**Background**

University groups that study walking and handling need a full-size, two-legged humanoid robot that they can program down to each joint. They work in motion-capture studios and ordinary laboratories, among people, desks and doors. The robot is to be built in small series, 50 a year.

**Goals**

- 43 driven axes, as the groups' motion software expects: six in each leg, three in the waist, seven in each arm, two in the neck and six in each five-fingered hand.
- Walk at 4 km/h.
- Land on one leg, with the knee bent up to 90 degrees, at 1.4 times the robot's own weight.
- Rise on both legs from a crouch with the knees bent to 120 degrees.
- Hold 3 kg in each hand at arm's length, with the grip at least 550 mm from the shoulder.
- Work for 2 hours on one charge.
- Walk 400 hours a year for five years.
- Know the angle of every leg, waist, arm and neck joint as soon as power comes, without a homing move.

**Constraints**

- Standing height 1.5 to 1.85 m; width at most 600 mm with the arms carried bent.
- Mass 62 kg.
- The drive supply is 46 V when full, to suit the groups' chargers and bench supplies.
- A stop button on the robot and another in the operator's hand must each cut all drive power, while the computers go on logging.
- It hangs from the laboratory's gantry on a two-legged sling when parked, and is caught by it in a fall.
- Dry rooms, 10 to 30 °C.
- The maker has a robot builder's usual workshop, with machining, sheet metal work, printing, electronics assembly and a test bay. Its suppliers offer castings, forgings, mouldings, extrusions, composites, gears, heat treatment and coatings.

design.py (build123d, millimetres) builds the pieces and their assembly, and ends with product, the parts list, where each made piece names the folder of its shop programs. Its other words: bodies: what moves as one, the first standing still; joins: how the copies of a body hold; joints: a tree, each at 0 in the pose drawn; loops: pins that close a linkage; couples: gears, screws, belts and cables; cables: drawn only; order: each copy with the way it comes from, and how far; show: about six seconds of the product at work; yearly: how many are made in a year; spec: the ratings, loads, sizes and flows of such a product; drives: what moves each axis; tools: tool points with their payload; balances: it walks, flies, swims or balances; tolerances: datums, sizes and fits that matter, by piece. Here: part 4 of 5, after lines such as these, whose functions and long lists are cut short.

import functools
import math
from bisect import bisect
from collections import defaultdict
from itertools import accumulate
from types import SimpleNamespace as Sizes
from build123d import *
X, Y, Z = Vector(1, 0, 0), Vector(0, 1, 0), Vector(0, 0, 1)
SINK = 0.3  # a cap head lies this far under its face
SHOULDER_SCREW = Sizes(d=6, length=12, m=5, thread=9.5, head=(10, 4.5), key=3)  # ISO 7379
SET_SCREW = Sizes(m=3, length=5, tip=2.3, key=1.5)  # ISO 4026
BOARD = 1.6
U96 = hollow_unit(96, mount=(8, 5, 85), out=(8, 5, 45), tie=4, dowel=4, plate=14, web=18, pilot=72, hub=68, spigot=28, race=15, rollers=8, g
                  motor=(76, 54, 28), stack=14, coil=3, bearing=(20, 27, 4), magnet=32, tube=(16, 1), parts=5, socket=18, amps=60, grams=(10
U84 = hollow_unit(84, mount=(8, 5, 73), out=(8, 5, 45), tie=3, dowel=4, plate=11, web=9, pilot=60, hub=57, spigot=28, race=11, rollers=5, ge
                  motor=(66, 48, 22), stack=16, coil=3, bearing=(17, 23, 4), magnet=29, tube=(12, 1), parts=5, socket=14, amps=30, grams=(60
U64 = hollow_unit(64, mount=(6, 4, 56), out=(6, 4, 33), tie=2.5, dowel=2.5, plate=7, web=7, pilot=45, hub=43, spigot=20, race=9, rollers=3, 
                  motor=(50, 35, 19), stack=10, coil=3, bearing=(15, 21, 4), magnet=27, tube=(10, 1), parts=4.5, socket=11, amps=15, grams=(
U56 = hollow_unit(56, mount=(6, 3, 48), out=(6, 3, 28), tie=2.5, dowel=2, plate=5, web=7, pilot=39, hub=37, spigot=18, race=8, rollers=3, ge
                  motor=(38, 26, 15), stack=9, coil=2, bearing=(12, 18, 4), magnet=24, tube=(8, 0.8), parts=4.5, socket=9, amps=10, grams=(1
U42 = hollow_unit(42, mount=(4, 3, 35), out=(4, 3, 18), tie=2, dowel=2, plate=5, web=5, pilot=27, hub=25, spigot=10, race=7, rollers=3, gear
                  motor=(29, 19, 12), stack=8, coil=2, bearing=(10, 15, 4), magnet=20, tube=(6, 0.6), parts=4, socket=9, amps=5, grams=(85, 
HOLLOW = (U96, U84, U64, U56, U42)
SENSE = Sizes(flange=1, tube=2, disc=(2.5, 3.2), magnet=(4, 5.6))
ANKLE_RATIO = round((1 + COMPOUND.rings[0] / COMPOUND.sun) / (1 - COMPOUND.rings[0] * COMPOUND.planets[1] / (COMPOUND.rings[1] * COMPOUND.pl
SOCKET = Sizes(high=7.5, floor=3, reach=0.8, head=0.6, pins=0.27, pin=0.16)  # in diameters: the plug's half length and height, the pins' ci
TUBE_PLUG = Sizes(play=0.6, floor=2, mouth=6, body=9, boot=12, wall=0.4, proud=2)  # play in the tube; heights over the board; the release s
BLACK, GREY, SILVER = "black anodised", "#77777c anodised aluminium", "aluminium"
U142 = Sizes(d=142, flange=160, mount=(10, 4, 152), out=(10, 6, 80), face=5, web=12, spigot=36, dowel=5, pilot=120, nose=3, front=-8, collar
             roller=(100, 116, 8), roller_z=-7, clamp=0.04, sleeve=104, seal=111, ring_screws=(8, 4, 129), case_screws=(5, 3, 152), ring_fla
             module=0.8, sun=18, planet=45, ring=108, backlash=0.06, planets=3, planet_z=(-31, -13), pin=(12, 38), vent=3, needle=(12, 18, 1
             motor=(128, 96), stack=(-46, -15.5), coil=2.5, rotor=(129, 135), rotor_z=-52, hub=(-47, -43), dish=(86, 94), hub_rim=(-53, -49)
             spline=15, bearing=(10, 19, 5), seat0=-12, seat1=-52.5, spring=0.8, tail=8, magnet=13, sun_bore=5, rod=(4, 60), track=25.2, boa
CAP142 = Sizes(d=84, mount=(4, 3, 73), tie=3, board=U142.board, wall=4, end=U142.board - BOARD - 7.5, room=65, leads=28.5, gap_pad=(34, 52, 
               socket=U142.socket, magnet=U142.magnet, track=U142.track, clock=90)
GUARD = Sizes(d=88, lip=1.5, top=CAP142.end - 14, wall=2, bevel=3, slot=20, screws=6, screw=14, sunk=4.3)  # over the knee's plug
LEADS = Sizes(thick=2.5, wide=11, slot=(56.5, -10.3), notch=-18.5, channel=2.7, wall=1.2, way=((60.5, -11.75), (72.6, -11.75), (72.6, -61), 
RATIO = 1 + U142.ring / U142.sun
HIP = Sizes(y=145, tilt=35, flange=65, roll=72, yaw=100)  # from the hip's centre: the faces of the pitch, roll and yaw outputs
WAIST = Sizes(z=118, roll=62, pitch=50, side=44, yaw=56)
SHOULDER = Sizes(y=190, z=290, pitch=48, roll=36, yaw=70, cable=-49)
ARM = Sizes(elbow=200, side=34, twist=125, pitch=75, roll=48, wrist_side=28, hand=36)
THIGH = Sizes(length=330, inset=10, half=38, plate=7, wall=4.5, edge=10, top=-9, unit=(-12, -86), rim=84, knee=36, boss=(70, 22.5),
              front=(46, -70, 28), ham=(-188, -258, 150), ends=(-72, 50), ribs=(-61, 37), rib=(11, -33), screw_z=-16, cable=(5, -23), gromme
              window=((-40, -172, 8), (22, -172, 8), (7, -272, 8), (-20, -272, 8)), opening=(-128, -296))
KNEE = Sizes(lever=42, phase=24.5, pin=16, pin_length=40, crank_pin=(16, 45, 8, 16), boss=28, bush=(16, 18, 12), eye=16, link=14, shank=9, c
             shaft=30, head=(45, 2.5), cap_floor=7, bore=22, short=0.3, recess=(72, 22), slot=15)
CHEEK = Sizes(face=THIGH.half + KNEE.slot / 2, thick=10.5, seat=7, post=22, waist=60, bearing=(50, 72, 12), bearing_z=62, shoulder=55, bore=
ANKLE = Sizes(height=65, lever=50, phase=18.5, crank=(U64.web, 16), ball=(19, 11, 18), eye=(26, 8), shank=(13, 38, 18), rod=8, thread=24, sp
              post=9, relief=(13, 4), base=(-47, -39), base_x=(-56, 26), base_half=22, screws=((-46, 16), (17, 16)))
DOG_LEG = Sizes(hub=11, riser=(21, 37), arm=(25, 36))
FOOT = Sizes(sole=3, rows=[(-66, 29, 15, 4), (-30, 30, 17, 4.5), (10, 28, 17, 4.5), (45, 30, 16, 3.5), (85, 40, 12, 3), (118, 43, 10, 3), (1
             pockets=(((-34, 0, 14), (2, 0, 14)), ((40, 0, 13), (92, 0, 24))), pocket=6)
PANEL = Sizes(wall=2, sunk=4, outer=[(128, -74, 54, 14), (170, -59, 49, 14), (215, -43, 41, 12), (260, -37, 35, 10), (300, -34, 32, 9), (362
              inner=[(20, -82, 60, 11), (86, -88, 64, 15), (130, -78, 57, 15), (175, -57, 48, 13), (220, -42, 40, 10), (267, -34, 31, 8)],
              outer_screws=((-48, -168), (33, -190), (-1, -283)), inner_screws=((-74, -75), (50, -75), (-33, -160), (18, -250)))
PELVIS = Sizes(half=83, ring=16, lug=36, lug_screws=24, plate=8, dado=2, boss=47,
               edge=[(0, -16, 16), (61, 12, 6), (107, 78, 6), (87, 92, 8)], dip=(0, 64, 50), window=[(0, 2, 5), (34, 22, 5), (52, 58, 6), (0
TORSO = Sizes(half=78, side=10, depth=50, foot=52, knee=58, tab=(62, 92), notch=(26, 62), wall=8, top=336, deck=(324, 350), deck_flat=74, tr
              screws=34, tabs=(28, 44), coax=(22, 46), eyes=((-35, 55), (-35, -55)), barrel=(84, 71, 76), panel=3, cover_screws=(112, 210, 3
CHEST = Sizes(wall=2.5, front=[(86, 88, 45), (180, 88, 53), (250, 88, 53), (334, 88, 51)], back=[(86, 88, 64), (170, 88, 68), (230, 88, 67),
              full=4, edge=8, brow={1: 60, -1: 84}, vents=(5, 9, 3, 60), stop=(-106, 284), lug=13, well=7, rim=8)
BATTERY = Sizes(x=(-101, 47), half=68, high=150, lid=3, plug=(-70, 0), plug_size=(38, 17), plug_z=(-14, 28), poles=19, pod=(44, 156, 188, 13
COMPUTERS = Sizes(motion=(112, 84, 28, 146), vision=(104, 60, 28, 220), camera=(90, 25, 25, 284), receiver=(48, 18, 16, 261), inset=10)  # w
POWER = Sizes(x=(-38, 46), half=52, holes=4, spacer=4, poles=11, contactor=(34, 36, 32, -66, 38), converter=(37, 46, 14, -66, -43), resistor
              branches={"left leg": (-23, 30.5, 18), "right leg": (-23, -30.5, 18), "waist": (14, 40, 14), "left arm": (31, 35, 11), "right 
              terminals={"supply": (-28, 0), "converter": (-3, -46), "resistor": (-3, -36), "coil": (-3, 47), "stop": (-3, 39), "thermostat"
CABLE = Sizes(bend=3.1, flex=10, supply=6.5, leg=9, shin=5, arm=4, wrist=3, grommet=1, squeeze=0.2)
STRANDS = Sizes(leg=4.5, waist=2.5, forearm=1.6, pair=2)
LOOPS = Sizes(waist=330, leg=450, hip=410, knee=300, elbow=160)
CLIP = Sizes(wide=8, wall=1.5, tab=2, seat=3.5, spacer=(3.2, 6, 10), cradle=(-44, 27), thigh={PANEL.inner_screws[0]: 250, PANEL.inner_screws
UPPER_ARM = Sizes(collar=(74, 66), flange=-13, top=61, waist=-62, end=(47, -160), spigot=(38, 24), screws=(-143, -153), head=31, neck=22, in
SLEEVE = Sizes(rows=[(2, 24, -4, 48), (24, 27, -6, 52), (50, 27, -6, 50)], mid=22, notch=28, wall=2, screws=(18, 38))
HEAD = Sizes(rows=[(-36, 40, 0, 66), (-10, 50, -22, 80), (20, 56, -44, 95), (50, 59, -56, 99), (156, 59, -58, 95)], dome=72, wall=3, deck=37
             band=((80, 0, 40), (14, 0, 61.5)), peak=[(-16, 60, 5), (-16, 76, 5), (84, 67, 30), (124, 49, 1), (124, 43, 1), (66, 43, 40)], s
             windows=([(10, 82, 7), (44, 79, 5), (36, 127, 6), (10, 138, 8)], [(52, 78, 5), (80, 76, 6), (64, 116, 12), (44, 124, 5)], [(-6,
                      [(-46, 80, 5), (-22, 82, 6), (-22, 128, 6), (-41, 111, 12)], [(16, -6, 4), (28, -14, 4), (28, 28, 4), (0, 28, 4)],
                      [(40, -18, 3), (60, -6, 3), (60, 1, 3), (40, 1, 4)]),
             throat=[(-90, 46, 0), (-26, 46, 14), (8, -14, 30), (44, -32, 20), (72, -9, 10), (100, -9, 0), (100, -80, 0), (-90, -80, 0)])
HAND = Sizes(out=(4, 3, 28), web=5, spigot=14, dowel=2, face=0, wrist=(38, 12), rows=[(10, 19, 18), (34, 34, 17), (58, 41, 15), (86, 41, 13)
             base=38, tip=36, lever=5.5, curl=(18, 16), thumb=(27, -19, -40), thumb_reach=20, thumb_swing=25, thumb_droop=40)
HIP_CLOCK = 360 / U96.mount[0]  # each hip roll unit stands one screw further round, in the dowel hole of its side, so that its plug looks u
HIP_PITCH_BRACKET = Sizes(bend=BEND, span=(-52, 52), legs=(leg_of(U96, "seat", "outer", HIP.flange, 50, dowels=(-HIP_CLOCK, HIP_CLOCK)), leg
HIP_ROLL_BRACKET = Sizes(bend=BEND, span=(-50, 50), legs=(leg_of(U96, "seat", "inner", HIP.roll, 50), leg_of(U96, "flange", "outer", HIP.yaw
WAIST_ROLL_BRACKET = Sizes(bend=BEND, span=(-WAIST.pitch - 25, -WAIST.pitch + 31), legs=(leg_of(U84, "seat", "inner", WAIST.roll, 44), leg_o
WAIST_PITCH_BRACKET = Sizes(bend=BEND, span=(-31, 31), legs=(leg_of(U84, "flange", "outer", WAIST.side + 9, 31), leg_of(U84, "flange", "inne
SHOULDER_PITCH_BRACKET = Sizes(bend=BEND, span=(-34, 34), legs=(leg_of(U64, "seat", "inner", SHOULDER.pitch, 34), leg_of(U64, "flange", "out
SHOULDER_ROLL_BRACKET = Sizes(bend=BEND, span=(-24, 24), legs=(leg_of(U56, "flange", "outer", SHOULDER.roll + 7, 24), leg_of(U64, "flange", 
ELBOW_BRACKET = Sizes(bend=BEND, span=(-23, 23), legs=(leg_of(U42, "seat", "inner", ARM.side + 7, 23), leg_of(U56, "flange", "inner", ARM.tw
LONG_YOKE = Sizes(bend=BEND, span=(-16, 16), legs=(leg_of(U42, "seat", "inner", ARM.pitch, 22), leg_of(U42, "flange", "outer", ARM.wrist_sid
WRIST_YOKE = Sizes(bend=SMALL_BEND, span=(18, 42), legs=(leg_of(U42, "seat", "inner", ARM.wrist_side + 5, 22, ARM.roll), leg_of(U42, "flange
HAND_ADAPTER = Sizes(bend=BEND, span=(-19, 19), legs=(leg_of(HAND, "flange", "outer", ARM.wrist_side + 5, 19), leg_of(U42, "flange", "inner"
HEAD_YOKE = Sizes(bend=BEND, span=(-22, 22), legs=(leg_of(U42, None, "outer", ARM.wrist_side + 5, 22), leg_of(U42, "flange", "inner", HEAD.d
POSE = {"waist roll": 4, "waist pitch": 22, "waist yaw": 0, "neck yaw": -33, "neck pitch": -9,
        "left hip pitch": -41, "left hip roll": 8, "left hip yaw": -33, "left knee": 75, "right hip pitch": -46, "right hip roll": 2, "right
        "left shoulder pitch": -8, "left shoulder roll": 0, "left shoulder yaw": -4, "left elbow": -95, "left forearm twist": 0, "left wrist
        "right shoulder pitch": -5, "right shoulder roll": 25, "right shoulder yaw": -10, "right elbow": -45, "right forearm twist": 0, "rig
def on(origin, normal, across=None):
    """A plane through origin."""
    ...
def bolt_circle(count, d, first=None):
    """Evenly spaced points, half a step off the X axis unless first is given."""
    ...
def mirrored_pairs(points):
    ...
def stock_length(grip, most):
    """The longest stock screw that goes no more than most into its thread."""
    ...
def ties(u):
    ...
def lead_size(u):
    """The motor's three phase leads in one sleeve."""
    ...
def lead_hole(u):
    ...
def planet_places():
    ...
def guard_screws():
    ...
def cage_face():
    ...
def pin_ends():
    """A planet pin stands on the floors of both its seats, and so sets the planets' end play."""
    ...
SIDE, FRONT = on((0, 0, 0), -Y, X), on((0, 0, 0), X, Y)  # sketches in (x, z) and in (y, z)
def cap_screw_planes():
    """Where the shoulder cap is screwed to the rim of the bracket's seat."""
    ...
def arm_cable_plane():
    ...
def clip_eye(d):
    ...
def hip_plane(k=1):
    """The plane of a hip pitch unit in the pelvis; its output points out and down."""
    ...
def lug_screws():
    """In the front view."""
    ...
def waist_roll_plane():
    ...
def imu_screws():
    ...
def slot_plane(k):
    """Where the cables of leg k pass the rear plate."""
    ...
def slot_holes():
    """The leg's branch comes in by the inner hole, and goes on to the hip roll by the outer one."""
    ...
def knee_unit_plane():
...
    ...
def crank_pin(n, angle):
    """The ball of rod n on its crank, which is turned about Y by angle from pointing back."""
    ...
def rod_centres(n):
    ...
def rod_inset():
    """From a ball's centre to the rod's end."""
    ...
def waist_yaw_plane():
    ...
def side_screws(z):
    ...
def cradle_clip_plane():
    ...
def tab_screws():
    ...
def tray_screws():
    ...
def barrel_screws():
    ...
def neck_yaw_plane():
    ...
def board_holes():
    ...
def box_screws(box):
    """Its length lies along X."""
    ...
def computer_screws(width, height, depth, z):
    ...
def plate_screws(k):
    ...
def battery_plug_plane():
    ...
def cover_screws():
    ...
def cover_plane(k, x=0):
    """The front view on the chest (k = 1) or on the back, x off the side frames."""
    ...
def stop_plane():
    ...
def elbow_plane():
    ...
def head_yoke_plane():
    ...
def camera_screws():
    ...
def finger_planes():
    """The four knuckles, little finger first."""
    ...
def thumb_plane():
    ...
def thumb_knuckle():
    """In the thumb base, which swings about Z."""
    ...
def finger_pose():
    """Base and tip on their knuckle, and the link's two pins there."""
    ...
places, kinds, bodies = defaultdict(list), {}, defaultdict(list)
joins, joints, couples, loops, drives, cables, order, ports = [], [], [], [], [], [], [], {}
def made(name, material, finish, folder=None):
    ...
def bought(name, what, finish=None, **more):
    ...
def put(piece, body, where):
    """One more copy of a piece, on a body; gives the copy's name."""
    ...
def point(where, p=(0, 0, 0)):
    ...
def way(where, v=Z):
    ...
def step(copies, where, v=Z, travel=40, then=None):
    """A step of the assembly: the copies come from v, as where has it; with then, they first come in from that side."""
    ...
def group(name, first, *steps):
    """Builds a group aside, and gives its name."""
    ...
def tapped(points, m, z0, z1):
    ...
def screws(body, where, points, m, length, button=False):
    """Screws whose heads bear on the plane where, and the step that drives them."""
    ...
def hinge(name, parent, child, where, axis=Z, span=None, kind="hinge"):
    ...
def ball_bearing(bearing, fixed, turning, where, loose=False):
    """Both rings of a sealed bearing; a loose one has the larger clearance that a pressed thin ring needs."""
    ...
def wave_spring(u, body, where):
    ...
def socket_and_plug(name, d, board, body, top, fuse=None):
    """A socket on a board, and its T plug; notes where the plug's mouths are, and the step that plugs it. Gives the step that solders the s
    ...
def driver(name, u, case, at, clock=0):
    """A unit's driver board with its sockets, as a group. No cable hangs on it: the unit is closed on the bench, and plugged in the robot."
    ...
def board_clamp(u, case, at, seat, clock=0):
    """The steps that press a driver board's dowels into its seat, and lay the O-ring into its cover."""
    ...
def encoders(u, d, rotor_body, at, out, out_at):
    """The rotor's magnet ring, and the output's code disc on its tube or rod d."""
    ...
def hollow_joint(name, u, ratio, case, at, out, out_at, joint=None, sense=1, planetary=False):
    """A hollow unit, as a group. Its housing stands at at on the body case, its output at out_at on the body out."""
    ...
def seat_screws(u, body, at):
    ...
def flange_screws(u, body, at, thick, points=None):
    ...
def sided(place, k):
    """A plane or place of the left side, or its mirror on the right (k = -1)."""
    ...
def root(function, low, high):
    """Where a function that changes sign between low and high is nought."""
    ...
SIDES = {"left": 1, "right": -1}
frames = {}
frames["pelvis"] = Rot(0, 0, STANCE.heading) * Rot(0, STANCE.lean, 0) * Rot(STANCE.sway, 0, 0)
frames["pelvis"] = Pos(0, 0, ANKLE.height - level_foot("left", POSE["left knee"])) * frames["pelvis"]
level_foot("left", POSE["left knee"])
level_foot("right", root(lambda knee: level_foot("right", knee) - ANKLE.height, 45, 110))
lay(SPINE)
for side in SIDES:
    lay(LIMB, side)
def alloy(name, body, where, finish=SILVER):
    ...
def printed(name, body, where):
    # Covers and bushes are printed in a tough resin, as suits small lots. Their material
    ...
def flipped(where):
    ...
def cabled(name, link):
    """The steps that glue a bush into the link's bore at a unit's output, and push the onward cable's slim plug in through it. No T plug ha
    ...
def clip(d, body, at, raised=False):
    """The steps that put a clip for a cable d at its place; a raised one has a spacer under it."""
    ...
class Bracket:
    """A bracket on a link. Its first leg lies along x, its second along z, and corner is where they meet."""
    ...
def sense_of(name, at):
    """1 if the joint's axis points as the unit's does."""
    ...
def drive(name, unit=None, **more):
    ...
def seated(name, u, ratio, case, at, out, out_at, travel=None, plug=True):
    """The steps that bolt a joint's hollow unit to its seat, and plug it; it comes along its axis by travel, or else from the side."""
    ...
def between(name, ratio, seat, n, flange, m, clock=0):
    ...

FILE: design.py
def planetary_joint(name, joint, case, at, out, out_at):
    """A planetary unit, as a group."""
    u, rotor_body, sense = U142, name + " rotor", sense_of(joint, at)
    x = (at.inverse() * out_at * Pos(1, 0, 0)).position
    angle = math.degrees(math.atan2(x.Y, x.X))
    spun, steel = at * Rot(0, 0, RATIO * angle), "alloy steel 42CrMo4"
    front, rear = alloy("Front plate", case, at), alloy("Rear housing", case, at, BLACK)
    cap, ring_gear = alloy("Driver cap", case, at, GREY), put(made("Ring gear", steel, "steel"), case, at)
    carrier, cage = alloy("Carrier", out, out_at), alloy("Carrier cage", out, out_at * Pos(0, 0, cage_face() - u.cage[2]))
    sleeve, sun, hub = put(made("Seal sleeve", steel, "steel"), out, out_at), put(made("Sun gear", "case-hardening steel 16MnCr5", "steel"), rotor_body, spun), alloy("Rotor hub", rotor_body, spun)
    motor, rollers = f"frameless outer-rotor motor {u.motor[0]} mm, 48 V, {u.newton_metres} N m peak, with thermistor", "sealed crossed-roller bearing 100x116x8"
    stator = put(bought("Stator 142", motor, "copper", grams=1400), case, at)
    magnets = put(bought("Rotor 142", motor, "dark grey paint", grams=345), rotor_body, spun * Pos(0, 0, u.rotor_z))
    outer, inner = (put(bought(f"Roller bearing {n}", rollers, "steel", material="bearing steel 100Cr6", grams=80), b, w * Pos(0, 0, u.roller_z)) for n, b, w in (("outer", case, at), ("inner", out, out_at)))
    seal = put(bought("Lip seal", "lip seal 104x111x2, made to order", "black rubber", material="rubber NBR", grams=3), case, at * Pos(0, 0, u.roller_z + u.roller[2]))
    pilot, tail = ball_bearing(u.bearing, out, rotor_body, out_at * Pos(0, 0, u.seat0)), ball_bearing(u.bearing, case, rotor_body, at * Pos(0, 0, u.seat1))
    spring, duct = wave_spring(u, case, at * Pos(0, 0, u.seat1 - u.spring)), printed("Lead duct", case, at)
    gap_pad = put(bought("Gap pad", "self-adhesive thermal gap pad, 6 W/m K", "#6d7f94 plastic", material="silicone", grams=10), case, at * Pos(0, 0, CAP142.end + CAP142.wall))
    # The rotor's reading repeats every 51 degrees of the output; the code disc gives the joint's own angle, wherever the limb lies when the power comes.
    (magnet, code), (doweling, cushioning) = encoders(u, u.rod[0], rotor_body, spun, out, out_at), board_clamp(CAP142, case, at, rear, CAP142.clock)
    rod = put(bought("Encoder rod", "ISO2338 {}x{}".format(*u.rod), "steel"), out, out_at * Pos(0, 0, u.board + SENSE.tube))
    dowel = put(bought("Dowel 5x16", "ISO2338 5x16", "steel"), out, out_at * Pos(u.out[2] / 2, 0, u.face + 6.5 - 16))
    pins, planets, washers = [], [], ([], [])
    for n, (x, y) in enumerate(planet_places()):
        body, centre = f"{name} planet {n + 1}", out_at * Pos(x, y)
        own = centre * Rot(0, 0, n * 360 / u.planets - angle * u.ring / u.planet)
        pins.append(put(bought("Planet pin", "hardened pin 12x38, ground on its ends too", "steel", material="bearing steel 100Cr6", grams=33), out, centre * Pos(0, 0, pin_ends()[0])))
        wheel = put(made("Planet", "case-hardening steel 16MnCr5", "steel"), body, own)
        needles = put(bought("Needle bush", "drawn-cup needle bearing HK1216, 12x18x16", "steel", grams=13), body, own * Pos(0, 0, u.planet_z[0] + 1))
        for row, z in zip(washers, (u.planet_z[1], u.planet_z[0] - u.washer[2])):
            row.append(put(bought("Thrust washer", "hardened thrust washer AS1226, 12x26x1", "steel", grams=3), out, centre * Pos(0, 0, z)))
        joins.extend([[pins[-1], carrier, "press"], [pins[-1], cage, "press"], [needles, wheel, "press"]])
        hinge(body, out, body, centre)
        couples.append({"follows": body, "drive": joint, "ratio": -sense * u.ring / u.planet, "between": [wheel, ring_gear], "planet": True})
        planets.append((group(body, wheel, step(needles, at)), wheel))
    joins.extend([[outer, front, "press"], [inner, carrier, "press"], [sleeve, carrier, "press"], [seal, front, "press"], [stator, ring_gear, "glue"], [magnets, hub, "glue"], [hub, sun, "glue"], [magnet, sun, "glue"],
                  [pilot[0], carrier, "press"], [tail[1], sun, "press"], [rod, carrier, "press"], [code, rod, "glue"], [dowel, carrier, "press"], [duct, rear, "glue"], [gap_pad, cap, "glue"]])
    hinge(rotor_body, case, rotor_body, at)
    couples.append({"follows": rotor_body, "drive": joint, "ratio": sense * RATIO, "between": [sun, planets[0][1]], "planet": True})
    board = driver(name, u, case, at, CAP142.clock)
    ports[name].motor, ports[name].out, ports[name].out_at = [stator, magnets], out, out_at
    output = group(name + " carrier", carrier, step([outer, inner], at), step(sleeve, at), step(dowel, at), step(rod, at, -Z, 20), step(pilot, at, -Z, 50), step(pins, at, -Z, 50), step(washers[0], at, -Z),
                   *(step(g, at, -Z) for g, _ in planets), step(washers[1], at, -Z), step(cage, at, -Z))
    gear, spindle = group(name + " stator", ring_gear, step(stator, at, -Z)), group(rotor_body, hub, step(magnets, at), step(sun, at, Z, 50), step(tail, at, -Z), step(magnet, at, -Z))
    back, lid = group(name + " rear", rear, doweling, step(spring, at)), group(name + " cap", cap, step(gap_pad, at), cushioning)
    head = CAP142.end + CAP142.tie + SINK
    sunk = lambda count, m, circle: screws(case, at * Pos(0, 0, -m - SINK), bolt_circle(count, circle), m, 8)
    return group(name + " unit", front, step(seal, at), step(output, at, -Z, 50), step(gear, at, -Z, 50), sunk(*u.ring_screws), step(spindle, at, -Z, 50), step(back, at, -Z, 50), sunk(*u.case_screws),
                 step(duct, at, X - Z), step(code, at, -Z), step(board, at, -Z), step(lid, at, -Z), screws(case, flipped(at * Pos(0, 0, head)), ties(CAP142), CAP142.tie, stock_length(u.board - head, 2.1 * CAP142.tie)))


def flank_screws(body, frame, side, k, y, points, m, length, button=False):
    """Screws into a link's outer (side = 1) or inner flank."""
    return screws(body, frame * flank(side * k, y).location, on_flank(side * k, points), m, length, button)


def pelvis():
    """Its steps, and the one that presses the grommets home once the legs' cables lie in their slots."""
    f, outer = frames["pelvis"], PELVIS.half - PELVIS.dado + PELVIS.plate
    back = alloy("Pelvis back", "pelvis", f)
    grommets = [put(bought("Slot grommet", "split oval strain-relief grommet for a slot 18x31, grips two cables of 9", "black rubber", material="rubber NBR", grams=4), "pelvis", f * slot_plane(k).location) for k in (1, -1)]
    joins.extend([grommet, back, "press"] for grommet in grommets)
    steps = [{"put": [back]}]
    for k in (1, -1):
        steps.append(step(alloy("Hip ring", "pelvis", f * sided(hip_plane(), k), BLACK), f, X))
    steps.append(screws("pelvis", f * on((-outer, 0, 0), -X, -Y).location, lug_screws(), 5, 14))
    steps += [step(alloy("Pelvis front", "pelvis", f, BLACK), f, X), screws("pelvis", f * on((outer, 0, 0), X, Y).location, lug_screws(), 5, 14)]
    at = f * on((-outer, 0, PELVIS.imu_z), -X, -Y).location
    return steps + [step(put(bought("Inertial sensor", "six-axis inertial sensor 48 V 0.5 W, 10BASE-T1S", "dark grey paint", grams=18), "pelvis", at), at), screws("pelvis", at * Pos(0, -PELVIS.imu_z, 2), imu_screws(), 3, 8)], step(grommets, f, -X, 12)


def lower_leg(side):
    """Shin, ankle and foot, as a group."""
    k, shin, ankle, foot = SIDES[side], *(f"{side} {n}" for n in ("shin", "ankle", "foot"))
    f, a, g, gap = frames[shin], frames[ankle], frames[foot], ANKLE.cross[0]
    bone, cross = alloy(f"{side.title()} shin", shin, f), put(made("Ankle cross", "alloy steel 42CrMo4", "steel"), ankle, a)
    fork, plate, sole = alloy("Ankle fork", foot, g), alloy("Foot", foot, g, BLACK), put(made("Sole", "rubber", "black rubber"), foot, g)
    stop = put(bought("Stop pin", "hardened ground dowel pin ISO 8734, 10x18", "steel", material="bearing steel 100Cr6", grams=11), ankle, a * Pos(0, 0, -ANKLE.cross[1]))
    joins.extend([[sole, plate, "glue"], [stop, cross, "press"]])
    bushes, pins, (floor, _, out) = {}, {}, ANKLE.groove
    for body, ear, axes in ((shin, bone, (Y, -Y)), (foot, fork, (X, -X))):
        for axis in axes:
            at = a * on(axis * gap, axis).location
            bush = put(bought("Ankle bush", "flanged plain bearing 8x12x9, bronze with PTFE, bore 8.09 for an m6 pin", "bronze", grams=5), body, at)
            pin = put(bought("Ankle pin", "hardened ground pull dowel ISO 8735, 8x20, M5 inside, with a groove ground in", "steel", material="bearing steel 100Cr6", grams=6.3), ankle, at * Pos(0, 0, ANKLE.stop / 2 + ANKLE.pin[1] - gap))
            lock = put(bought("Set screw M3x5", "ISO4026 M3x5", "steel"), ankle, a * Pos(axis * out + Z * (floor / 2 + SET_SCREW.length)))
            joins.extend([[bush, ear, "press"], [pin, cross, "press"]])
            bushes.setdefault(body, []).append(step(bush, at, -Z, 12))
            pins.setdefault(body, []).extend([step(pin, at, Z, 50), step(lock, a, Z, 8)])
    base = group(foot, fork, *bushes[foot], step(group(ankle, cross, step(stop, a)), g, Z), *pins[foot], step(plate, g, -Z), screws(foot, flipped(g * Pos(0, 0, FOOT.sole - ANKLE.height + 6)), mirrored_pairs(ANKLE.screws), 5, 16), step(sole, g, -Z))
    steps = [*bushes[shin], step(base, f, -Z), *pins[shin]]
    for n, title in enumerate(("upper", "lower")):
        crank, rod, out = f"{side} {title} crank", f"{side} {title} rod", (1 - 2 * n) * Y
        left = lambda v: Vector(v.X, k * v.Y, v.Z)
        heel = (f.inverse() * g * Pos(left(heel_pin(n)))).position
        angle = root(lambda t: (left(crank_pin(n, t)) - heel).length - rod_centres(n), -70, 70)
        at, top = f * sided(ankle_unit_plane(n), k), left(crank_pin(n, angle))
        out_at = f * sided(on(ankle_unit_plane(n).origin, out, Vector(-math.cos(math.radians(angle)), 0, math.sin(math.radians(angle)))), k)
        hinge(crank, shin, crank, at)
        unit = hollow_joint(crank, U64, ANKLE_RATIO, shin, at, crank, out_at, planetary=True)
        lever, up = alloy(("Upper ankle crank", "Ankle crank")[n], crank, out_at), (top - heel).normalized()
        square, inset = Y.cross(up).normalized(), ANKLE.shank[1]  # both eyes are locked parallel
        low, high = f * on(heel, up, square).location, f * on(top, -up, square).location
        bar = put(made(("Long", "Short")[n] + " ankle rod", "stainless steel 303", "steel"), rod, low)
        kinds[bar.rpartition("-")[0]]["threads"] = [{"male": True, "d": 8, "pitch": 1.25, "from": [0, 0, z0], "to": [0, 0, z1]} for z0, z1 in ((rod_inset(), rod_inset() + ANKLE.thread), (rod_centres(n) - rod_inset(), rod_centres(n) - rod_inset() - ANKLE.thread))]
        ends, bolts, what = [], [], "female rod end, bore 8, M8, 30 degrees of tilt"
        for end, body, ball_at in ((low, foot, g * on(left(heel_pin(n)), left(out)).location), (high, crank, f * on(top, left(out)).location)):
            eye = put(bought("Rod end eye", what, "steel", grams=28, threads=tapped([(0, 0)], 8, inset, inset - ANKLE.shank[2])), rod, end)
            ball, nut = put(bought("Rod end ball", what, "steel", grams=14), body, ball_at), put(bought("Jam nut", "ISO4035 M8", "steel"), rod, end * Pos(0, 0, inset))
            ends += [step(nut, end, -Z, 24), step([eye, ball], end, -Z, 20)]
            bolts.append(screws(body, ball_at * Pos(0, 0, ANKLE.ball[2] / 2), [(0, 0)], 8, 30, button=True))
        hinge(rod, crank, rod, f * Pos(top), Y, kind="ball")
        loops.append({"between": [rod, foot], "at": point(low), "axis": way(low), "type": "ball"})
        steps += [step(unit, at, -Z, 60), seat_screws(U64, shin, at), step(lever, at, Z, 12), flange_screws(U64, crank, out_at, (DOG_LEG.hub, ANKLE.crank[0])[n]), step(group(rod, bar, *ends), at, Z, 30), *bolts]
        steps += [ports[crank].plugging] if n else cabled(crank, lever)
    drive(f"{side} ankle pitch", f"{side} upper crank", **{"with": f"{side} ankle roll"})
    drive(f"{side} ankle roll", f"{side} lower crank", **{"with": f"{side} ankle pitch"})
    link, pin_at = f"{side} knee link", f * Pos(knee_pin()[0], 0, knee_pin()[1])
    upper = frames[f"{side} thigh"] * Pos(THIGH.unit[0], -k * THIGH.inset, THIGH.unit[1]) * Rot(0, POSE[f"{side} knee"], 0) * Pos(knee_pin()[0], 0, knee_pin()[1])
    rise = (upper.position - pin_at.position).normalized()
    link_at = on(upper.position, rise, Vector(way(f, Y)).cross(rise)).location
    bar = put(made("Knee link", "aluminium 7075-T6", SILVER), link, link_at)
    eyes = [put(bought("Knee bush", "plain bearing 16x18x12, bronze with PTFE, bore 16.09 for an m6 pin", "bronze", grams=5), link, link_at * on((0, -KNEE.bush[2] / 2, z), Y).location) for z in (0, -link_length())]
    pin = put(bought("Knee pin", "hardened ground dowel pin ISO 8734, 16x40", "steel", material="bearing steel 100Cr6", grams=63), shin, pin_at * on((0, -KNEE.pin_length / 2, 0), Y).location)
    joins.extend([[eyes[0], bar, "press"], [eyes[1], bar, "press"], [pin, bone, "press"]])
    hinge(link, f"{side} knee crank", link, upper, Y)
    loops.append({"between": [link, shin], "at": point(pin_at), "axis": way(f, Y)})
    return group(shin, bone, *steps, step(group(link, bar, step(eyes, f, Y, 20)), f, -X, 60), step(pin, f, k * Y, 60)), upper


def leg(side):
    k, title = SIDES[side], side.title()
    yoke, hip, thigh, shin, crank = (f"{side} {n}" for n in ("hip yoke", "hip", "thigh", "shin", "knee crank"))
    axis = hip_plane().z_dir
    first = Bracket("Hip pitch bracket", HIP_PITCH_BRACKET, yoke, -axis * HIP.flange - X * HIP_PITCH_BRACKET.legs[1].reach, axis, X, k)
    second = Bracket("Hip roll bracket", HIP_ROLL_BRACKET, hip, (-HIP.roll, 0, 1 - HIP.yaw), X, Z, k)
    at, t = frames["pelvis"] * sided(hip_plane(), k), frames[thigh] * Pos(0, -k * THIGH.inset, 0)
    steps = [step(planetary_joint(f"{side} hip pitch", f"{side} hip pitch", "pelvis", at, yoke, first.unit(1)), at, Z, 80), screws("pelvis", at, bolt_circle(U142.mount[0], U142.mount[2]), U142.mount[1], 20),
             ports[f"{side} hip pitch"].plugging]
    drive(f"{side} hip pitch")
    count, m, circle = U142.out
    output_screws = lambda body, where, thick, points: screws(body, where * Pos(0, 0, U142.face + thick - m - SINK), points, m, 14)
    yaw_at, crown = t * sided(thigh_yaw_plane(), k), alloy(f"{title} thigh cap", thigh, t)
    grommet = put(bought("Split grommet", "split grommet 10x15", "black rubber", material="rubber NBR", grams=1.5), thigh, t * sided(thigh_cable_plane(), k))
    joins.append([grommet, crown, "press"])
    steps += [step(first.copy, at, Z, 12), output_screws(yoke, first.unit(1), U142.web, bolt_circle(count, circle)), *between(f"{side} hip roll", 80, first, 0, second, 1, -k * HIP_CLOCK), *second.fitted(1, cable=f"{side} hip roll"),
              *seated(f"{side} hip yaw", U96, 50, hip, second.unit(0), thigh, yaw_at), step(crown, yaw_at, Z, 12), flange_screws(U96, thigh, yaw_at, -THIGH.top), *cabled(f"{side} hip yaw", crown), step(grommet, t, X, 16)]
    halves, knee, at = {}, t * Pos(0, 0, -THIGH.length), t * sided(knee_unit_plane(), k)
    outboard = ball_bearing(CHEEK.bearing, thigh, crank, at * Pos(0, 0, CHEEK.bearing_z))
    for j, word in ((1, "outer"), (-1, "inner")):
        half, bearings = alloy(f"{title} {word} thigh", thigh, t), [ball_bearing(KNEE.bearing, thigh, shin, knee * flank(j * k, THIGH.boss[1]).location)] + [outboard] * (j < 0)
        joins.extend([rings[0], half, "press"] for rings in bearings)
        halves[j] = group(f"{thigh} {word}", half, *(step(rings, t, -j * k * Y) for rings in bearings))
    lower, crank_pin_at = lower_leg(side)
    inward, lever = Vector(way(at)), crank_pin_at.position - (t * Pos(THIGH.unit[0], 0, THIGH.unit[1])).position
    out_at = on(at.position, inward, lever.normalized().cross(inward)).location
    hinge(crank, thigh, crank, at, -k * Z)
    unit = planetary_joint(f"{side} knee", crank, thigh, at, crank, out_at)
    drive(f"{side} knee")
    pin_at, shaft_at = out_at * Pos(0, KNEE.lever, CHEEK.face + CHEEK.seat), frames[shin] * flank(k, 0).location
    pin = put(bought("Crank pin", "hardened ground pull dowel ISO 8735, 16x45, M8 inside, ground on its ends too", "steel", material="bearing steel 100Cr6", grams=64, threads=tapped([(0, 0)], KNEE.crank_pin[2], 0, -KNEE.crank_pin[3])), crank, pin_at)
    disc, cheek = alloy("Knee crank", crank, out_at), alloy("Crank cheek", crank, out_at)
    joins.append([pin, disc, "press"])
    shaft, cap = put(made("Knee shaft", "alloy steel 42CrMo4", "steel"), shin, shaft_at), alloy("Knee cap", shin, shaft_at * Pos(0, 0, knee_grip()))
    fittings = [step(unit, at, -Z, 20), screws(thigh, flipped(at * Pos(0, 0, U142.collar)), bolt_circle(U142.mount[0], U142.mount[2]), U142.mount[1], 18),
                step(group(crank, disc, step(pin, at)), at, Z, 80), output_screws(crank, out_at, KNEE.crank[1], crank_screws()), step(lower, at, Z, 80),
                step(cheek, at), screws(crank, out_at * Pos(0, 0, CHEEK.face + CHEEK.thick), crank_posts(), 8, 16, button=True),
                step(halves[-1], at, Z, 60), flank_screws(thigh, t, -1, k, 10, THIGH.pillars, 4, 18), step(shaft, shaft_at, -Z, 80), step(cap, shaft_at),
                screws(shin, shaft_at * Pos(0, 0, knee_grip() + KNEE.head[1]), [(0, 0)], 8, 16, button=True)]
    for j, word, points in ((1, "outer", PANEL.outer_screws), (-1, "inner", [p for p in PANEL.inner_screws if p not in CLIP.thigh])):
        fittings += [step(printed(f"{title} {word} panel", thigh, t), t, j * k * Y, 60), flank_screws(thigh, t, j, k, THIGH.half + PANEL.sunk, points, 3, 10, button=True)]
    for plane in thigh_clip_planes():
        fittings += [*clip(CABLE.shin, thigh, t * sided(plane, k), raised=True), screws(thigh, t * sided(plane.offset(CLIP.tab), k), [(0, 0)], 3, 22, button=True)]
    steps.append(step(group(f"{side} leg", halves[1], *fittings), t, -Z, 40))
    s = SHOULDER_SCREW
    fitted = bought("Shoulder screw", f"shoulder screw ISO 7379, {s.d}x{s.length}, M{s.m}", "steel", grams=6, threads=[{**tapped([(0, 0)], s.m, -s.length, -s.length - s.thread)[0], "male": True}])
    steps += [step([put(fitted, thigh, t * flank(j, THIGH.half).location * Pos(p)) for p in on_flank(j, rib_screws())], t, j * Y, 30) for j in (1, -1)]
    guard = alloy("Plug guard", thigh, at * Rot(0, 0, 90 - 90 * k), GREY)
    return steps + [ports[f"{side} knee"].plugging, step(guard, at, -Z), screws(thigh, flipped(at * Pos(0, 0, GUARD.top + GUARD.sunk)), guard_screws(), CAP142.tie, GUARD.screw), ports[f"{side} upper crank"].plugging]


def trunk():
    """The waist, and the torso's frame with what it carries."""
    f, t = frames["torso"], TORSO
    first = Bracket("Waist roll bracket", WAIST_ROLL_BRACKET, "waist yoke", (-WAIST.roll, WAIST.side - 1, WAIST.pitch), X, -Y)
    second = Bracket("Waist pitch bracket", WAIST_PITCH_BRACKET, "waist", (0, WAIST.side + 9, WAIST.yaw), -Y, -Z)
    cradle = alloy("Cradle", "torso", f)
    top = group("cradle", cradle, *seated("waist yaw", U84, 80, "torso", f * waist_yaw_plane().location, "waist", second.unit(0), 90), *second.fitted(0))
    steps = [*seated("waist roll", U84, 80, "pelvis", frames["pelvis"] * waist_roll_plane().location, "waist yoke", first.unit(1), 40, plug=False), *first.fitted(1, cable="waist roll", travel=6),
             *between("waist pitch", 80, first, 0, second, 1), *second.fitted(1, top), ports["waist roll"].plugging]
    left, right = (f * sided(cradle_clip_plane(), k) for k in (1, -1))
    over = right * Pos(0, 0, CLIP.tab + CLIP.spacer[2])  # the waist's clip shares the screw of the right leg's
    steps += [*clip(CABLE.leg, "torso", left), screws("torso", left * Pos(0, 0, CLIP.tab), [(0, 0)], 3, 8),
              *clip(CABLE.leg, "torso", right), *clip(CABLE.shin, "torso", over, raised=True), screws("torso", over * Pos(0, 0, CLIP.tab), [(0, 0)], 3, 20)]
    floor, roof = (alloy("Tray", "torso", f * Pos(0, 0, z)) for z in t.trays)
    shelf, deck = f * Pos(0, 0, t.trays[1] + t.tray), alloy("Deck", "torso", f, BLACK)
    spacers = [put(bought("Spacer", "aluminium spacer 3.2x6x4", "aluminium", grams=0.3), "torso", shelf * Pos(x, y)) for x, y in board_holes()]
    board = put(made("Power board", "FR4", "green plastic"), "torso", shelf * Pos(0, 0, POWER.spacer))
    top = shelf * Pos(0, 0, POWER.spacer + BOARD)
    soldering = [socket_and_plug(name + " branch", d, board, "torso", top * Pos(x, y) * Rot(0, 0, math.copysign(90, -y))) for name, (x, y, d) in POWER.branches.items()]
    fittings = [step(spacers, f), step(group("power", board, *soldering), f), screws("torso", top, board_holes(), 3, 10)]
    for name, what, grams, box in (("Contactor", "DC contactor 48 V 120 A, coil 24 V 3 W, with mirror contact, precharge, slow 125 A fuse and a tap fused at 7.5 A", 130, POWER.contactor), ("Converter", "DC converter 48 V to 24 V 240 W, current-limited", 90, POWER.converter)):
        fittings += [step(put(bought(name, what, "dark grey paint", grams=grams), "torso", shelf * Pos(*box[3:])), f), screws("torso", shelf * Pos(0, 0, 2), box_screws(box), 3, 6)]
    roof = group("roof", roof, *fittings)
    neck = Bracket("Long yoke", LONG_YOKE, "neck", (0, ARM.wrist_side - 1, 0), Z, -Y, finish=BLACK)
    eyes = [put(bought("Lifting eye", "swivelling eye bolt M8, 300 kg from any side", "steel", grams=90, threads=[{**tapped([(0, 0)], 8, 0, -13)[0], "male": True}]), "torso", f * Pos(x, y, t.deck[1])) for x, y in t.eyes]
    at = flipped(f * Pos(*POWER.resistor[3:], t.deck[1] - U42.plate))
    resistor = put(bought("Braking resistor", "aluminium-housed resistor 1 ohm 50 W, 1 kJ in a pulse, with a thermostat that opens at 120 C", "#b08d3c anodised aluminium", grams=38), "torso", at)
    grommet = put(bought("Deck grommet", "split grommet 6x8", "black rubber", material="rubber NBR", grams=0.2), "torso", f * Pos(*t.coax, t.deck[1]))
    joins.append([grommet, deck, "press"])
    deck = group("deck", deck, step(resistor, at), screws("torso", at * Pos(0, 0, 2), box_screws((*POWER.resistor[:3], 0, 0)), 3, 6), step(grommet, f),
                 *seated("neck yaw", U42, 50, "torso", f * neck_yaw_plane().location, "neck", neck.unit(1), 40), step(eyes, f))
    yokes = {}
    for side, k in SIDES.items():
        yokes[side] = Bracket("Shoulder pitch bracket", SHOULDER_PITCH_BRACKET, f"{side} shoulder yoke", (1 - SHOULDER.roll, -SHOULDER.pitch, 0), Y, X, k)
        at, outside = f * sided(on((0, SHOULDER.y - SHOULDER.pitch - U64.face, SHOULDER.z), Y, X), k), t.half + t.side
        barrel = group(f"{side} barrel", alloy("Shoulder barrel", "torso", at), *seated(f"{side} shoulder pitch", U64, 80, "torso", at, yokes[side].body, yokes[side].unit(1), 70, plug=False))
        frame = group(f"{side} side", alloy("Side frame", "torso", f * Rot(0, 0, 90 - 90 * k) * Pos(0, t.half, 0)), step(barrel, at, Z, 40), flank_screws("torso", f, -1, k, -t.half - 3 - SINK, barrel_screws(), 3, 14))
        steps += [step(frame, at, Z, 40), flank_screws("torso", f, 1, k, outside - 5 - SINK, tab_screws(), 5, 12)]
        if k > 0:
            steps += [step(floor, f, -Y, 20), step(roof, f, -Y, 20), step(deck, f, -Y, 20)]
        steps += [flank_screws("torso", f, 1, k, outside - 3 - SINK, tray_screws(), 3, 14), flank_screws("torso", f, 1, k, outside - 4 - SINK, side_screws(t.deck[0] + 5), 4, 14)]
    for side in SIDES:  # the legs' plugs come in from behind, over contactor and converter
        ports[f"{side} leg branch"].plugging = step(ports[f"{side} leg branch"].plugging["put"], f, Z, 26, -120 * X)
    steps += [ports[name + " branch"].plugging for name in POWER.branches] + [ports[f"{side} shoulder pitch"].plugging for side in SIDES]
    at, fittings = f * FRONT.offset(t.tray_x[1]).location, []
    for name, what, grams, box in (("Motion computer", "compact PC with fan, digital I/O and a card of six terminated 10BASE-T1S ports, 24 V 60 W", 560, COMPUTERS.motion), ("Vision computer", "graphics computer 16 GB with fan and GMSL2 camera input, 24 V 25 W", 380, COMPUTERS.vision),
                                   ("Depth camera", "depth camera 5 V 3 W", 75, COMPUTERS.camera),
                                   ("Stop receiver", "wireless emergency stop receiver with its pendant, 24 V 1 W, 2 relay contacts of 1 A in series that open on a stop or a lost link", 25, COMPUTERS.receiver)):
        fittings += [step(put(bought(name, what, "dark grey paint", grams=grams, threads=tapped(computer_screws(*box), 3, 0, 7)), "torso", at * Pos(0, 0, t.panel)), at),
                     screws("torso", flipped(at), [(y, -z) for y, z in computer_screws(*box)], 3, 8, button=True)]
    steps += [step(group("computers", put(made("Computer plate", "aluminium 5052-H32", SILVER), "torso", at), *fittings), at), screws("torso", at * Pos(0, 0, t.panel), plate_screws(1), 3, 10, button=True)]
    battery = put(bought("Battery", "lithium-ion battery 11S, 46 V full, 1170 Wh, 90 A, 260 A for 2 s, in an aluminium case, with on/off switch, charging socket, protection and thermistor", "dark grey paint", grams=6400), "torso", f)
    steps += [step(battery, f, -X, 160), screws("torso", f * on((BATTERY.x[0] - BATTERY.lid, 0, 0), -X, -Y).location, plate_screws(-1), 3, 10, button=True)]
    plug = put(bought("Battery plug", "keyed two-pole anti-spark plug with 10 mm contacts and a grip, 150 A, 350 A for 10 s", "#d9a916 plastic", grams=55), "torso", f * battery_plug_plane().location)
    joins.append([plug, battery, "press"])  # its sprung contacts grip
    steps.append(step(plug, f, Z, 30))
    at = f * stop_plane().location
    button = put(bought("Stop button", "emergency stop button, 16 mm, 2 NC contacts, 24 V 3 A", "#c0281e plastic", grams=22, threads=[{"male": True, "d": 16, "pitch": 1, "from": [0, 0, 0], "to": [0, 0, -12]}]), "torso", at)
    back = group("back", printed("Back cover", "torso", f), step(button, at), step(put(bought("Button nut", "thin nut M16x1", "steel", grams=5, threads=[{"male": False, "d": 16, "pitch": 1, "from": [0, 0, 0], "to": [0, 0, 3]}]), "torso", at * Pos(0, 0, -6)), at, -Z))
    for cover, k in ((printed("Chest cover", "torso", f), 1), (back, -1)):
        steps += [step(cover, f, k * X, 70), screws("torso", f * cover_plane(k, PANEL.sunk).location, cover_screws(), 3, 10, button=True)]
    return steps + head(neck), yokes


def sleeved(yoke):
    """A long yoke in its sleeve, as a group."""
    return group(yoke.body + " yoke", yoke.copy, step(printed("Sleeve", yoke.body, yoke.place), yoke.place, -X, 60), screws(yoke.body, flipped(yoke.place * Pos(0, 0, -2.5)), [(x, 0) for x in SLEEVE.screws], 3, 6, button=True))

def head(neck):
    f, plane, under = frames["head"], head_yoke_plane(), HEAD.deck - HEAD_YOKE.legs[0].thick
    yoke = Bracket("Head yoke", HEAD_YOKE, "head", plane.origin, plane.x_dir, plane.z_dir, finish=BLACK)
    camera = put(bought("Stereo camera", "stereo camera, GMSL2, 12 V 2 W over its coaxial cable", "dark grey paint", grams=60, threads=tapped(camera_screws(), 3, under, under - 7)), "head", f)
    eyes = group("eyes", yoke.copy, step(camera, f, -Z), screws("head", f * Pos(0, 0, HEAD.deck - 3 - SINK), camera_screws(), 3, 6))
    return [*neck.fitted(1, sleeved(neck), "neck yaw"), *between("neck pitch", 50, neck, 0, yoke, 1), *yoke.fitted(1, eyes), step(printed("Helmet", "head", f), f, X, 170),
            screws("head", f * Pos(0, 0, HEAD.deck + 4), mirrored_pairs(HEAD.screws), 3, 8)]


def hand(side, at):
    """All parts of a bought hand."""
    k, title, body = SIDES[side], side.title(), f"{side} hand"
    part = lambda name, finish, grams, on_body, where, **more: put(bought(name, "five-finger hand with six servo motors and lead screws, 24 V 2 A, with converter from 48 V and terminated 10BASE-T1S port", finish, grams=grams, **more), on_body, where)
    palm = part(f"{title} palm", "black plastic", 340, body, at, threads=tapped(bolt_circle(HAND.out[0], HAND.out[2]), 3, 0, -8))
    parts = [palm, part(f"{title} hand back", SILVER, 70, body, at)]
    thumb, swing = f"{side} thumb base", at * sided(thumb_plane(), k) * Rot(0, 0, -k * HAND.thumb_swing)
    parts.append(part(f"{title} thumb base", "black plastic", 20, thumb, swing))
    hinge(f"{side} thumb swing", body, thumb, swing, -k * Z, [-HAND.thumb_swing, 75 - HAND.thumb_swing])
    drives.append({"joint": f"{side} thumb swing", "by": [palm, parts[-1]], "rated": 0.7, "peak": 1.3, "speed": 130})
    base, tip, a, b = finger_pose()
    knuckles = [(word + " finger", body, palm, at * sided(plane, k), 85, 0.75) for word, plane in zip(("little", "ring", "middle", "index"), finger_planes())]
    for word, parent, holder, knuckle, most, torque in knuckles + [("thumb", thumb, parts[-1], swing * sided(thumb_knuckle(), k), 40, 1.1)]:
        name, y = f"{side} {word}", k * (HAND.finger / 2 + 0.2 + HAND.link / 2)
        parts += [part("Finger base", "black plastic", 12, name, knuckle * base), part("Finger tip", "black plastic", 9, name + " tip", knuckle * tip),
                  part("Finger link", "steel", 1, name + " link", knuckle * on(a + Y * y, a - b, Y.cross(a - b)).location)]
        hinge(name, parent, name, knuckle, -Y, [-HAND.curl[0], most - HAND.curl[0]])
        hinge(name + " tip", name, name + " tip", knuckle * tip, -Y)
        hinge(name + " link", parent, name + " link", knuckle * Pos(a + Y * y), -Y)
        loops.append({"between": [name + " link", name + " tip"], "at": point(knuckle, tuple(b + Y * y)), "axis": way(knuckle, Y)})
        drives.append({"joint": name, "by": [holder, parts[-3]], "rated": torque, "peak": 1.5 * torque, "speed": 260})
    return parts


def arm(side, first):
    k = SIDES[side]
    shoulder, upper, elbow, forearm, wrist, palm = (f"{side} {n}" for n in ("shoulder", "upper arm", "elbow yoke", "forearm", "wrist", "hand"))
    second = Bracket("Shoulder roll bracket", SHOULDER_ROLL_BRACKET, shoulder, (-SHOULDER.roll - 7, 0, -SHOULDER.yaw), X, Z, k)
    third = Bracket("Elbow bracket", ELBOW_BRACKET, elbow, (0, ARM.side + 7, 1 - ARM.twist), -Y, Z, k)
    fourth = Bracket("Long yoke", LONG_YOKE, forearm, (0, ARM.wrist_side - 1, 0), -Z, -Y, k, BLACK)
    fifth = Bracket(f"{side.title()} wrist yoke", WRIST_YOKE, wrist, (1 - ARM.wrist_side, ARM.wrist_side + 5, 0), -Y, X, k)
    sixth = Bracket("Hand adapter", HAND_ADAPTER, palm, (-ARM.wrist_side - 5, 0, -ARM.hand), X, Z, k, BLACK)
    f, a, cap_at = frames[upper], UPPER_ARM, first.unit(0)
    yaw_at, elbow_at = f * sided(on((0, 0, -U56.face), Z, X), k), f * sided(elbow_plane(), k)
    collar = group(f"{side} collar", alloy("Arm collar", upper, yaw_at, BLACK), *seated(f"{side} shoulder yaw", U56, 100, upper, yaw_at, shoulder, second.unit(0), 40))
    grommet = put(bought("Round grommet", "split grommet 6x8", "black rubber", material="rubber NBR", grams=0.3), shoulder, second.place * arm_cable_plane().location)
    joins.append([grommet, second.copy, "press"])
    housing = alloy("Elbow housing", upper, f * Rot(0, 0, 90 - 90 * k))
    limb = group(upper, alloy("Upper arm", upper, f * Rot(0, 0, 90 - 90 * k)), step(collar, f, Z, 70), screws(upper, yaw_at * Pos(0, 0, U56.plate - 3 - SINK), bolt_circle(6, a.collar[1], 0), 3, 8), step(housing, f, -Z, 30),
                 *(flank_screws(upper, f, j, k, a.end[0] / 2 - 2, [(0, z) for z in a.screws], 3, 8) for j in (1, -1)), *second.fitted(0, cable=f"{side} shoulder yaw"), step(grommet, second.place, -X, 12))
    ports[palm] = hand_at = frames[palm] * Pos(0, 0, -ARM.hand)
    gripper = group(palm, hand(side, hand_at), *sixth.fitted(0))
    disc = alloy("Elbow cap", elbow, third.unit(1) * Pos(0, 0, U56.face + U56.web))
    joins.append([disc, third.copy, "glue"])
    cap_screws = [screws(first.body, first.place * plane.offset(2.5).location, [(0, 0)], 3, 6, button=True) for plane in cap_screw_planes()]
    return [*first.fitted(1, cable=f"{side} shoulder pitch"), *between(f"{side} shoulder roll", 80, first, 0, second, 1), step(printed("Shoulder cap", first.body, cap_at), cap_at, -Z, 90), *cap_screws,
            *second.fitted(1, limb, f"{side} shoulder roll"), *seated(f"{side} elbow", U56, 100, upper, elbow_at, elbow, third.unit(1), 60), *third.fitted(1), step(disc, elbow_at, Z, 10),
            *between(f"{side} forearm twist", 100, third, 0, fourth, 1), *fourth.fitted(1, sleeved(fourth), f"{side} forearm twist"),
            *between(f"{side} wrist pitch", 100, fourth, 0, fifth, 1), *fifth.fitted(1, cable=f"{side} wrist pitch"), *between(f"{side} wrist roll", 100, fifth, 0, sixth, 1), *sixth.fitted(1, gripper, f"{side} wrist roll")]


steps, gripping = pelvis()
steps += leg("left") + leg("right")
upper_steps, shoulders = trunk()
steps += upper_steps + [gripping] + arm("left", shoulders["left"]) + arm("right", shoulders["right"])
order += steps


# ================================================================ cables
def corners_of(runs):
    return [(body, Vector(point(frame, tuple(p)))) for body, frame, *points in runs for p in points]


def rounded(corners, radii, aside=Vector()):
    """A cable's points and directions round corners, each with its radius. A strand keeps aside of that line."""
    through = []
    for n, ((body, p), radius) in enumerate(zip(corners, radii)):
        coming, going = p - corners[max(n - 1, 0)][1], corners[min(n + 1, len(corners) - 1)][1] - p
        if coming.cross(going).length > 0.1:
            coming, going = coming.normalized(), going.normalized()
            reach = max(radius * math.tan(math.radians(coming.get_angle(going)) / 2), 0.2)
            before, aside = aside, aside - (coming + going) * (aside.dot(going) / (1 + coming.dot(going)))
            stops = [(p - coming * reach + before, coming), (p + going * reach + aside, going)]
        else:
            stops = [(p + aside, coming + going)]
        through += [[body, [round(c, 2) for c in q], [round(c, 4) for c in v.normalized()]] for q, v in stops]
    return through


def wire(d, *runs, finish="black rubber"):
    """A cable along straight runs whose corners are rounded. A run is (body, its frame, corners...)."""
    # In a hollow joint the cores lie loose in their jacket, so that they twist; each is drawn as one round cable
    corners = corners_of(runs)
    cables.append({"d": d, "finish": finish, "through": rounded(corners, [CABLE.bend * d] * len(corners))})


def service_loop(d, length, before, route, after, split=True):
    """A cable that flexes: two cores d and the data pair, or, if it isn't split, one round cable d.

    The runs before and after lie still. The loop's first corner ends the one, its last corner begins the other, and the holds are next to these;
    route gives the runs between for how far the loop bellies out, which its free length sets.
    """
    pair = STRANDS.pair
    rise = math.sqrt(pair * (pair + 2 * d)) / 2  # the pair lies in the groove between the cores
    middle = rise * pair**2 / (2 * d**2 + pair**2)
    strands = [(d, -d / 2, -middle), (d, d / 2, -middle), (pair, 0, rise - middle)] if split else [(d, 0, 0)]
    still, flexing = (max(times * size + math.hypot(x, y) for size, x, y in strands) for times in (CABLE.bend, CABLE.flex))
    before, after = corners_of(before), corners_of(after)

    def spare(belly):
        points = [p for _, p in before[-2:] + corners_of(route(belly)) + after[:2]]
        runs = [b - a for a, b in zip(points, points[1:])]
        bends = [math.radians(a.get_angle(b)) for a, b in zip(runs, runs[1:])]
        return length - sum(run.length for run in runs) + flexing * sum(2 * math.tan(bend / 2) - bend for bend in bends)

    corners = before + corners_of(route(root(spare, -20, 20))) + after
    radii = [flexing if len(before) - 1 <= n <= len(corners) - len(after) else still for n in range(len(corners))]
    mouth = Plane((0, 0, 0), z_dir=corners[1][1] - corners[0][1])
    cables.extend({"d": size, "finish": "black rubber", "through": rounded(corners, radii, mouth.from_local_coords((x, y)))} for size, x, y in strands)


def along(body, k, *points):
    """A run on a link of side k."""
    return (body, frames[body], *((x, k * y, z) for x, y, z in points))


def plugged(name, toward, lead=0, aside=(0, 0, 0), arriving=False):
    """A run that leaves the mouth of a unit's plug which looks toward a direction of its link, straight for the length lead."""
    unit = ports[name]
    plug, size = Plane(frames[unit.case].inverse() * unit.top), unit.socket
    centre = plug.origin + plug.z_dir * (SOCKET.high + SOCKET.head * size / 2) + Vector(aside)
    out = plug.x_dir * math.copysign(1, plug.x_dir.dot(toward))
    points = [centre + out * (SOCKET.reach * size + s) for s in sorted({0, lead}, reverse=arriving)]
    return (unit.case, frames[unit.case], *points)


def into(name, toward, lead=0, aside=(0, 0, 0)):
    return plugged(name, toward, lead, aside, True)


def clipped(body, k, plane, d, toward, *leads):
    """A run through a clip's eye, toward a direction of its link; leads count from where it leaves the clip."""
    out = plane.y_dir * math.copysign(1, plane.y_dir.dot(toward))
    return along(body, k, *(plane.from_local_coords(clip_eye(d)) + out * (CLIP.wide / 2 + lead) for lead in leads))


def through_slot(k, hole, *leads):
    """A run through a hole of the pelvis's grommet; leads count backward from its outer face."""
    return along("pelvis", k, *(slot_plane(1).from_local_coords((*slot_holes()[hole], -CABLE.grommet - lead)) for lead in leads))


def through_unit(name, beyond):
    """Runs from a unit's tube plug along its tube, in which the cable twists, to beyond its output face."""
    unit = ports[name]
    return (unit.case, unit.at, (0, 0, unit.u.board + TUBE_PLUG.boot)), (unit.out, unit.out_at, (0, 0, unit.u.face + beyond))


def backwards(runs):
    return [(body, frame, *points[::-1]) for body, frame, *points in runs[::-1]]


def from_board(name, *points):
    """A run that rises from a keyed header on the power board."""
    return along("torso", 1, (*POWER.terminals[name], TORSO.trays[1] + TORSO.tray + POWER.spacer + BOARD), *points)


def motor_leads():
    for unit in ports.values():
        if getattr(unit, "u", None) in HOLLOW:
            wire(lead_size(unit.u), (unit.case, unit.at * Rot(0, 0, -unit.clock), *((*lead_hole(unit.u), z) for z in (unit.u.stack1 - unit.u.coil, unit.u.board))), finish="red plastic")
        elif hasattr(unit, "u"):
            wire(LEADS.thick, (unit.case, unit.at, *((r, 0, z) for r, z in LEADS.way)), finish="red plastic")


def leg_cables(side):
    k, d, gap = SIDES[side], CABLE.leg, (BATTERY.half + TORSO.half) / 2
    service_loop(STRANDS.leg, LOOPS.leg, [plugged(f"{side} leg branch", k * Y, 14), along("torso", k, (-22, gap, 256), (-14, gap, 88), (-10, 56, 48)), clipped("torso", k, cradle_clip_plane(), d, -X, -19, 0, 48)],
                 lambda belly: [along("torso", k, (-202 - belly, 41, -54)), along("pelvis", k, (-232 - belly, 33, 145), (-182, 24, 80))],
                 [through_slot(k, 0, 40, 0, -17), into(f"{side} hip pitch", -X, 36, (0, -k * 2.7, -3.8))])
    # The hip roll's plug looks up, so that this loop keeps to its own side as the legs pass each other.
    service_loop(STRANDS.leg, LOOPS.hip, [plugged(f"{side} hip pitch", -X, 38, (0, k * 2.7, 3.8)), through_slot(k, 1, -17, 0, 105)],
                 lambda belly: [along("pelvis", k, (-262 - belly, 20, 75)), along(f"{side} hip yoke", k, (-234 - belly, 30, 152))], [into(f"{side} hip roll", Z, 25)])
    wire(d, *through_unit(f"{side} hip roll", 30), into(f"{side} hip yaw", -X, 14))
    thigh, shin, (y, z) = f"{side} thigh", f"{side} shin", THIGH.cable
    y, behind = y - THIGH.inset, -104
    wire(d, *through_unit(f"{side} hip yaw", -z), along(thigh, k, (-40, y, z), (behind, y, z)), into(f"{side} knee", -X, 78, (0, 0, 4)))
    # The knee's cable passes behind the thigh above the folded shin's reach; its loop lies flat beside the knee, inboard.
    upper, lower = (on(plane.origin - Y * THIGH.inset, plane.z_dir, plane.x_dir) for plane in thigh_clip_planes())
    service_loop(CABLE.shin, LOOPS.knee, [plugged(f"{side} knee", -X, 76, (0, 0, -4)), clipped(thigh, k, upper, CABLE.shin, X, -30, 10), clipped(thigh, k, lower, CABLE.shin, X, -18, 0, 31)],
                 lambda belly: [along(thigh, k, (29 + belly, -65, -238), (16 + belly, -61, -301))], [into(f"{side} upper crank", Z, 77)], split=False)
    wire(CABLE.shin, *through_unit(f"{side} upper crank", 23.9), into(f"{side} lower crank", Z))


def arm_cables(side):
    k, d = SIDES[side], CABLE.arm
    yoke, shoulder, upper, wrist, hand_body = (f"{side} {n}" for n in ("shoulder yoke", "shoulder", "upper arm", "wrist", "hand"))
    wire(d, plugged(f"{side} arm branch", k * Y, 12), into(f"{side} shoulder pitch", X, 22))
    wire(d, *through_unit(f"{side} shoulder pitch", 11.5), along(yoke, k, (38.4, -36.5, 0)), into(f"{side} shoulder roll", -k * Y))
    wire(d, *through_unit(f"{side} shoulder roll", 22), along(shoulder, k, (-58, 0, SHOULDER.cable)), *backwards(through_unit(f"{side} shoulder yaw", SHOULDER.yaw + SHOULDER.cable)))
    wire(d, plugged(f"{side} shoulder yaw", X, 13), along(upper, k, (20, 0, -90), (0, -14, -105), (0, -30, -122)), into(f"{side} elbow", Z, 40))
    service_loop(STRANDS.forearm, LOOPS.elbow, [plugged(f"{side} elbow", -Z, 10)],
                 lambda belly: [along(upper, k, (3 - belly, -49 - belly, -256 - belly)), along(f"{side} elbow yoke", k, (-24, -60 - belly, -69 - belly))], [into(f"{side} forearm twist", -k * Y, 15)])
    wire(CABLE.wrist, *through_unit(f"{side} forearm twist", 16), into(f"{side} wrist pitch", Z, 20))
    wire(CABLE.wrist, *through_unit(f"{side} wrist pitch", 14), along(wrist, k, (34.8, 42, -ARM.roll)), into(f"{side} wrist roll", k * Y))
    wire(CABLE.wrist, *through_unit(f"{side} wrist roll", 14), along(hand_body, k, (-42, 0, -56), (-27, 0, -56)))


def supply_cables():
    """On the roof tray: battery, contactor, converter, stop button, and the braking resistor with its thermostat."""
    shelf, at, d = TORSO.trays[1] + TORSO.tray, POWER.terminals, CABLE.wrist
    (_, width, high, x, y), (_, broad, low, cx, cy), (_, _, thick, rx, ry) = POWER.contactor, POWER.converter, POWER.resistor
    top, board, lid = battery_plug_plane().origin.Z + BATTERY.plug_z[1], shelf + POWER.spacer + BOARD, shelf + high
    plus, minus = ((BATTERY.plug[0], BATTERY.plug[1] + k * BATTERY.poles / 2) for k in (1, -1))
    pads, bow, under = [(at["supply"][0], at["supply"][1] + k * POWER.poles / 2) for k in (1, -1)], math.ceil(CABLE.bend * CABLE.supply), TORSO.deck[1] - U42.plate - thick
    wire(CABLE.supply, along("torso", 1, (*plus, top), (*plus, lid + bow), (plus[0], y + 12, lid + bow), (plus[0], y + 12, lid)), finish="red plastic")
    wire(CABLE.supply, along("torso", 1, (x + 10, y - 2, lid), (x + 10, y - 2, lid + bow), (*pads[0], lid + bow), (*pads[0], board)), finish="red plastic")
    wire(CABLE.supply, along("torso", 1, (*minus, top), (*minus, top + bow), (*pads[1], top + bow), (*pads[1], board)))
    wire(d, along("torso", 1, (x + 14, y - width / 2, shelf + 4), (x + 14, cy + broad / 2, shelf + 4)), finish="red plastic")
    for name, start, level in (("converter", (cx, cy, shelf + low), lid + 4), ("coil", (x + 10, y + 10, lid), lid + 12), ("stop", (CHEST.stop[0] + 22, 0, CHEST.stop[1] + 7), lid + 30)):
        wire(d, from_board(name, (*at[name], level), (*start[:2], level), start))
    wire(CABLE.shin, from_board("resistor", (*at["resistor"], lid + 4), (rx - 10, ry, lid + 24), (rx - 10, ry, under)))
    wire(d, from_board("thermostat", (*at["thermostat"], lid + 12), (rx + 10, ry, lid + 30), (rx + 10, ry, under)))
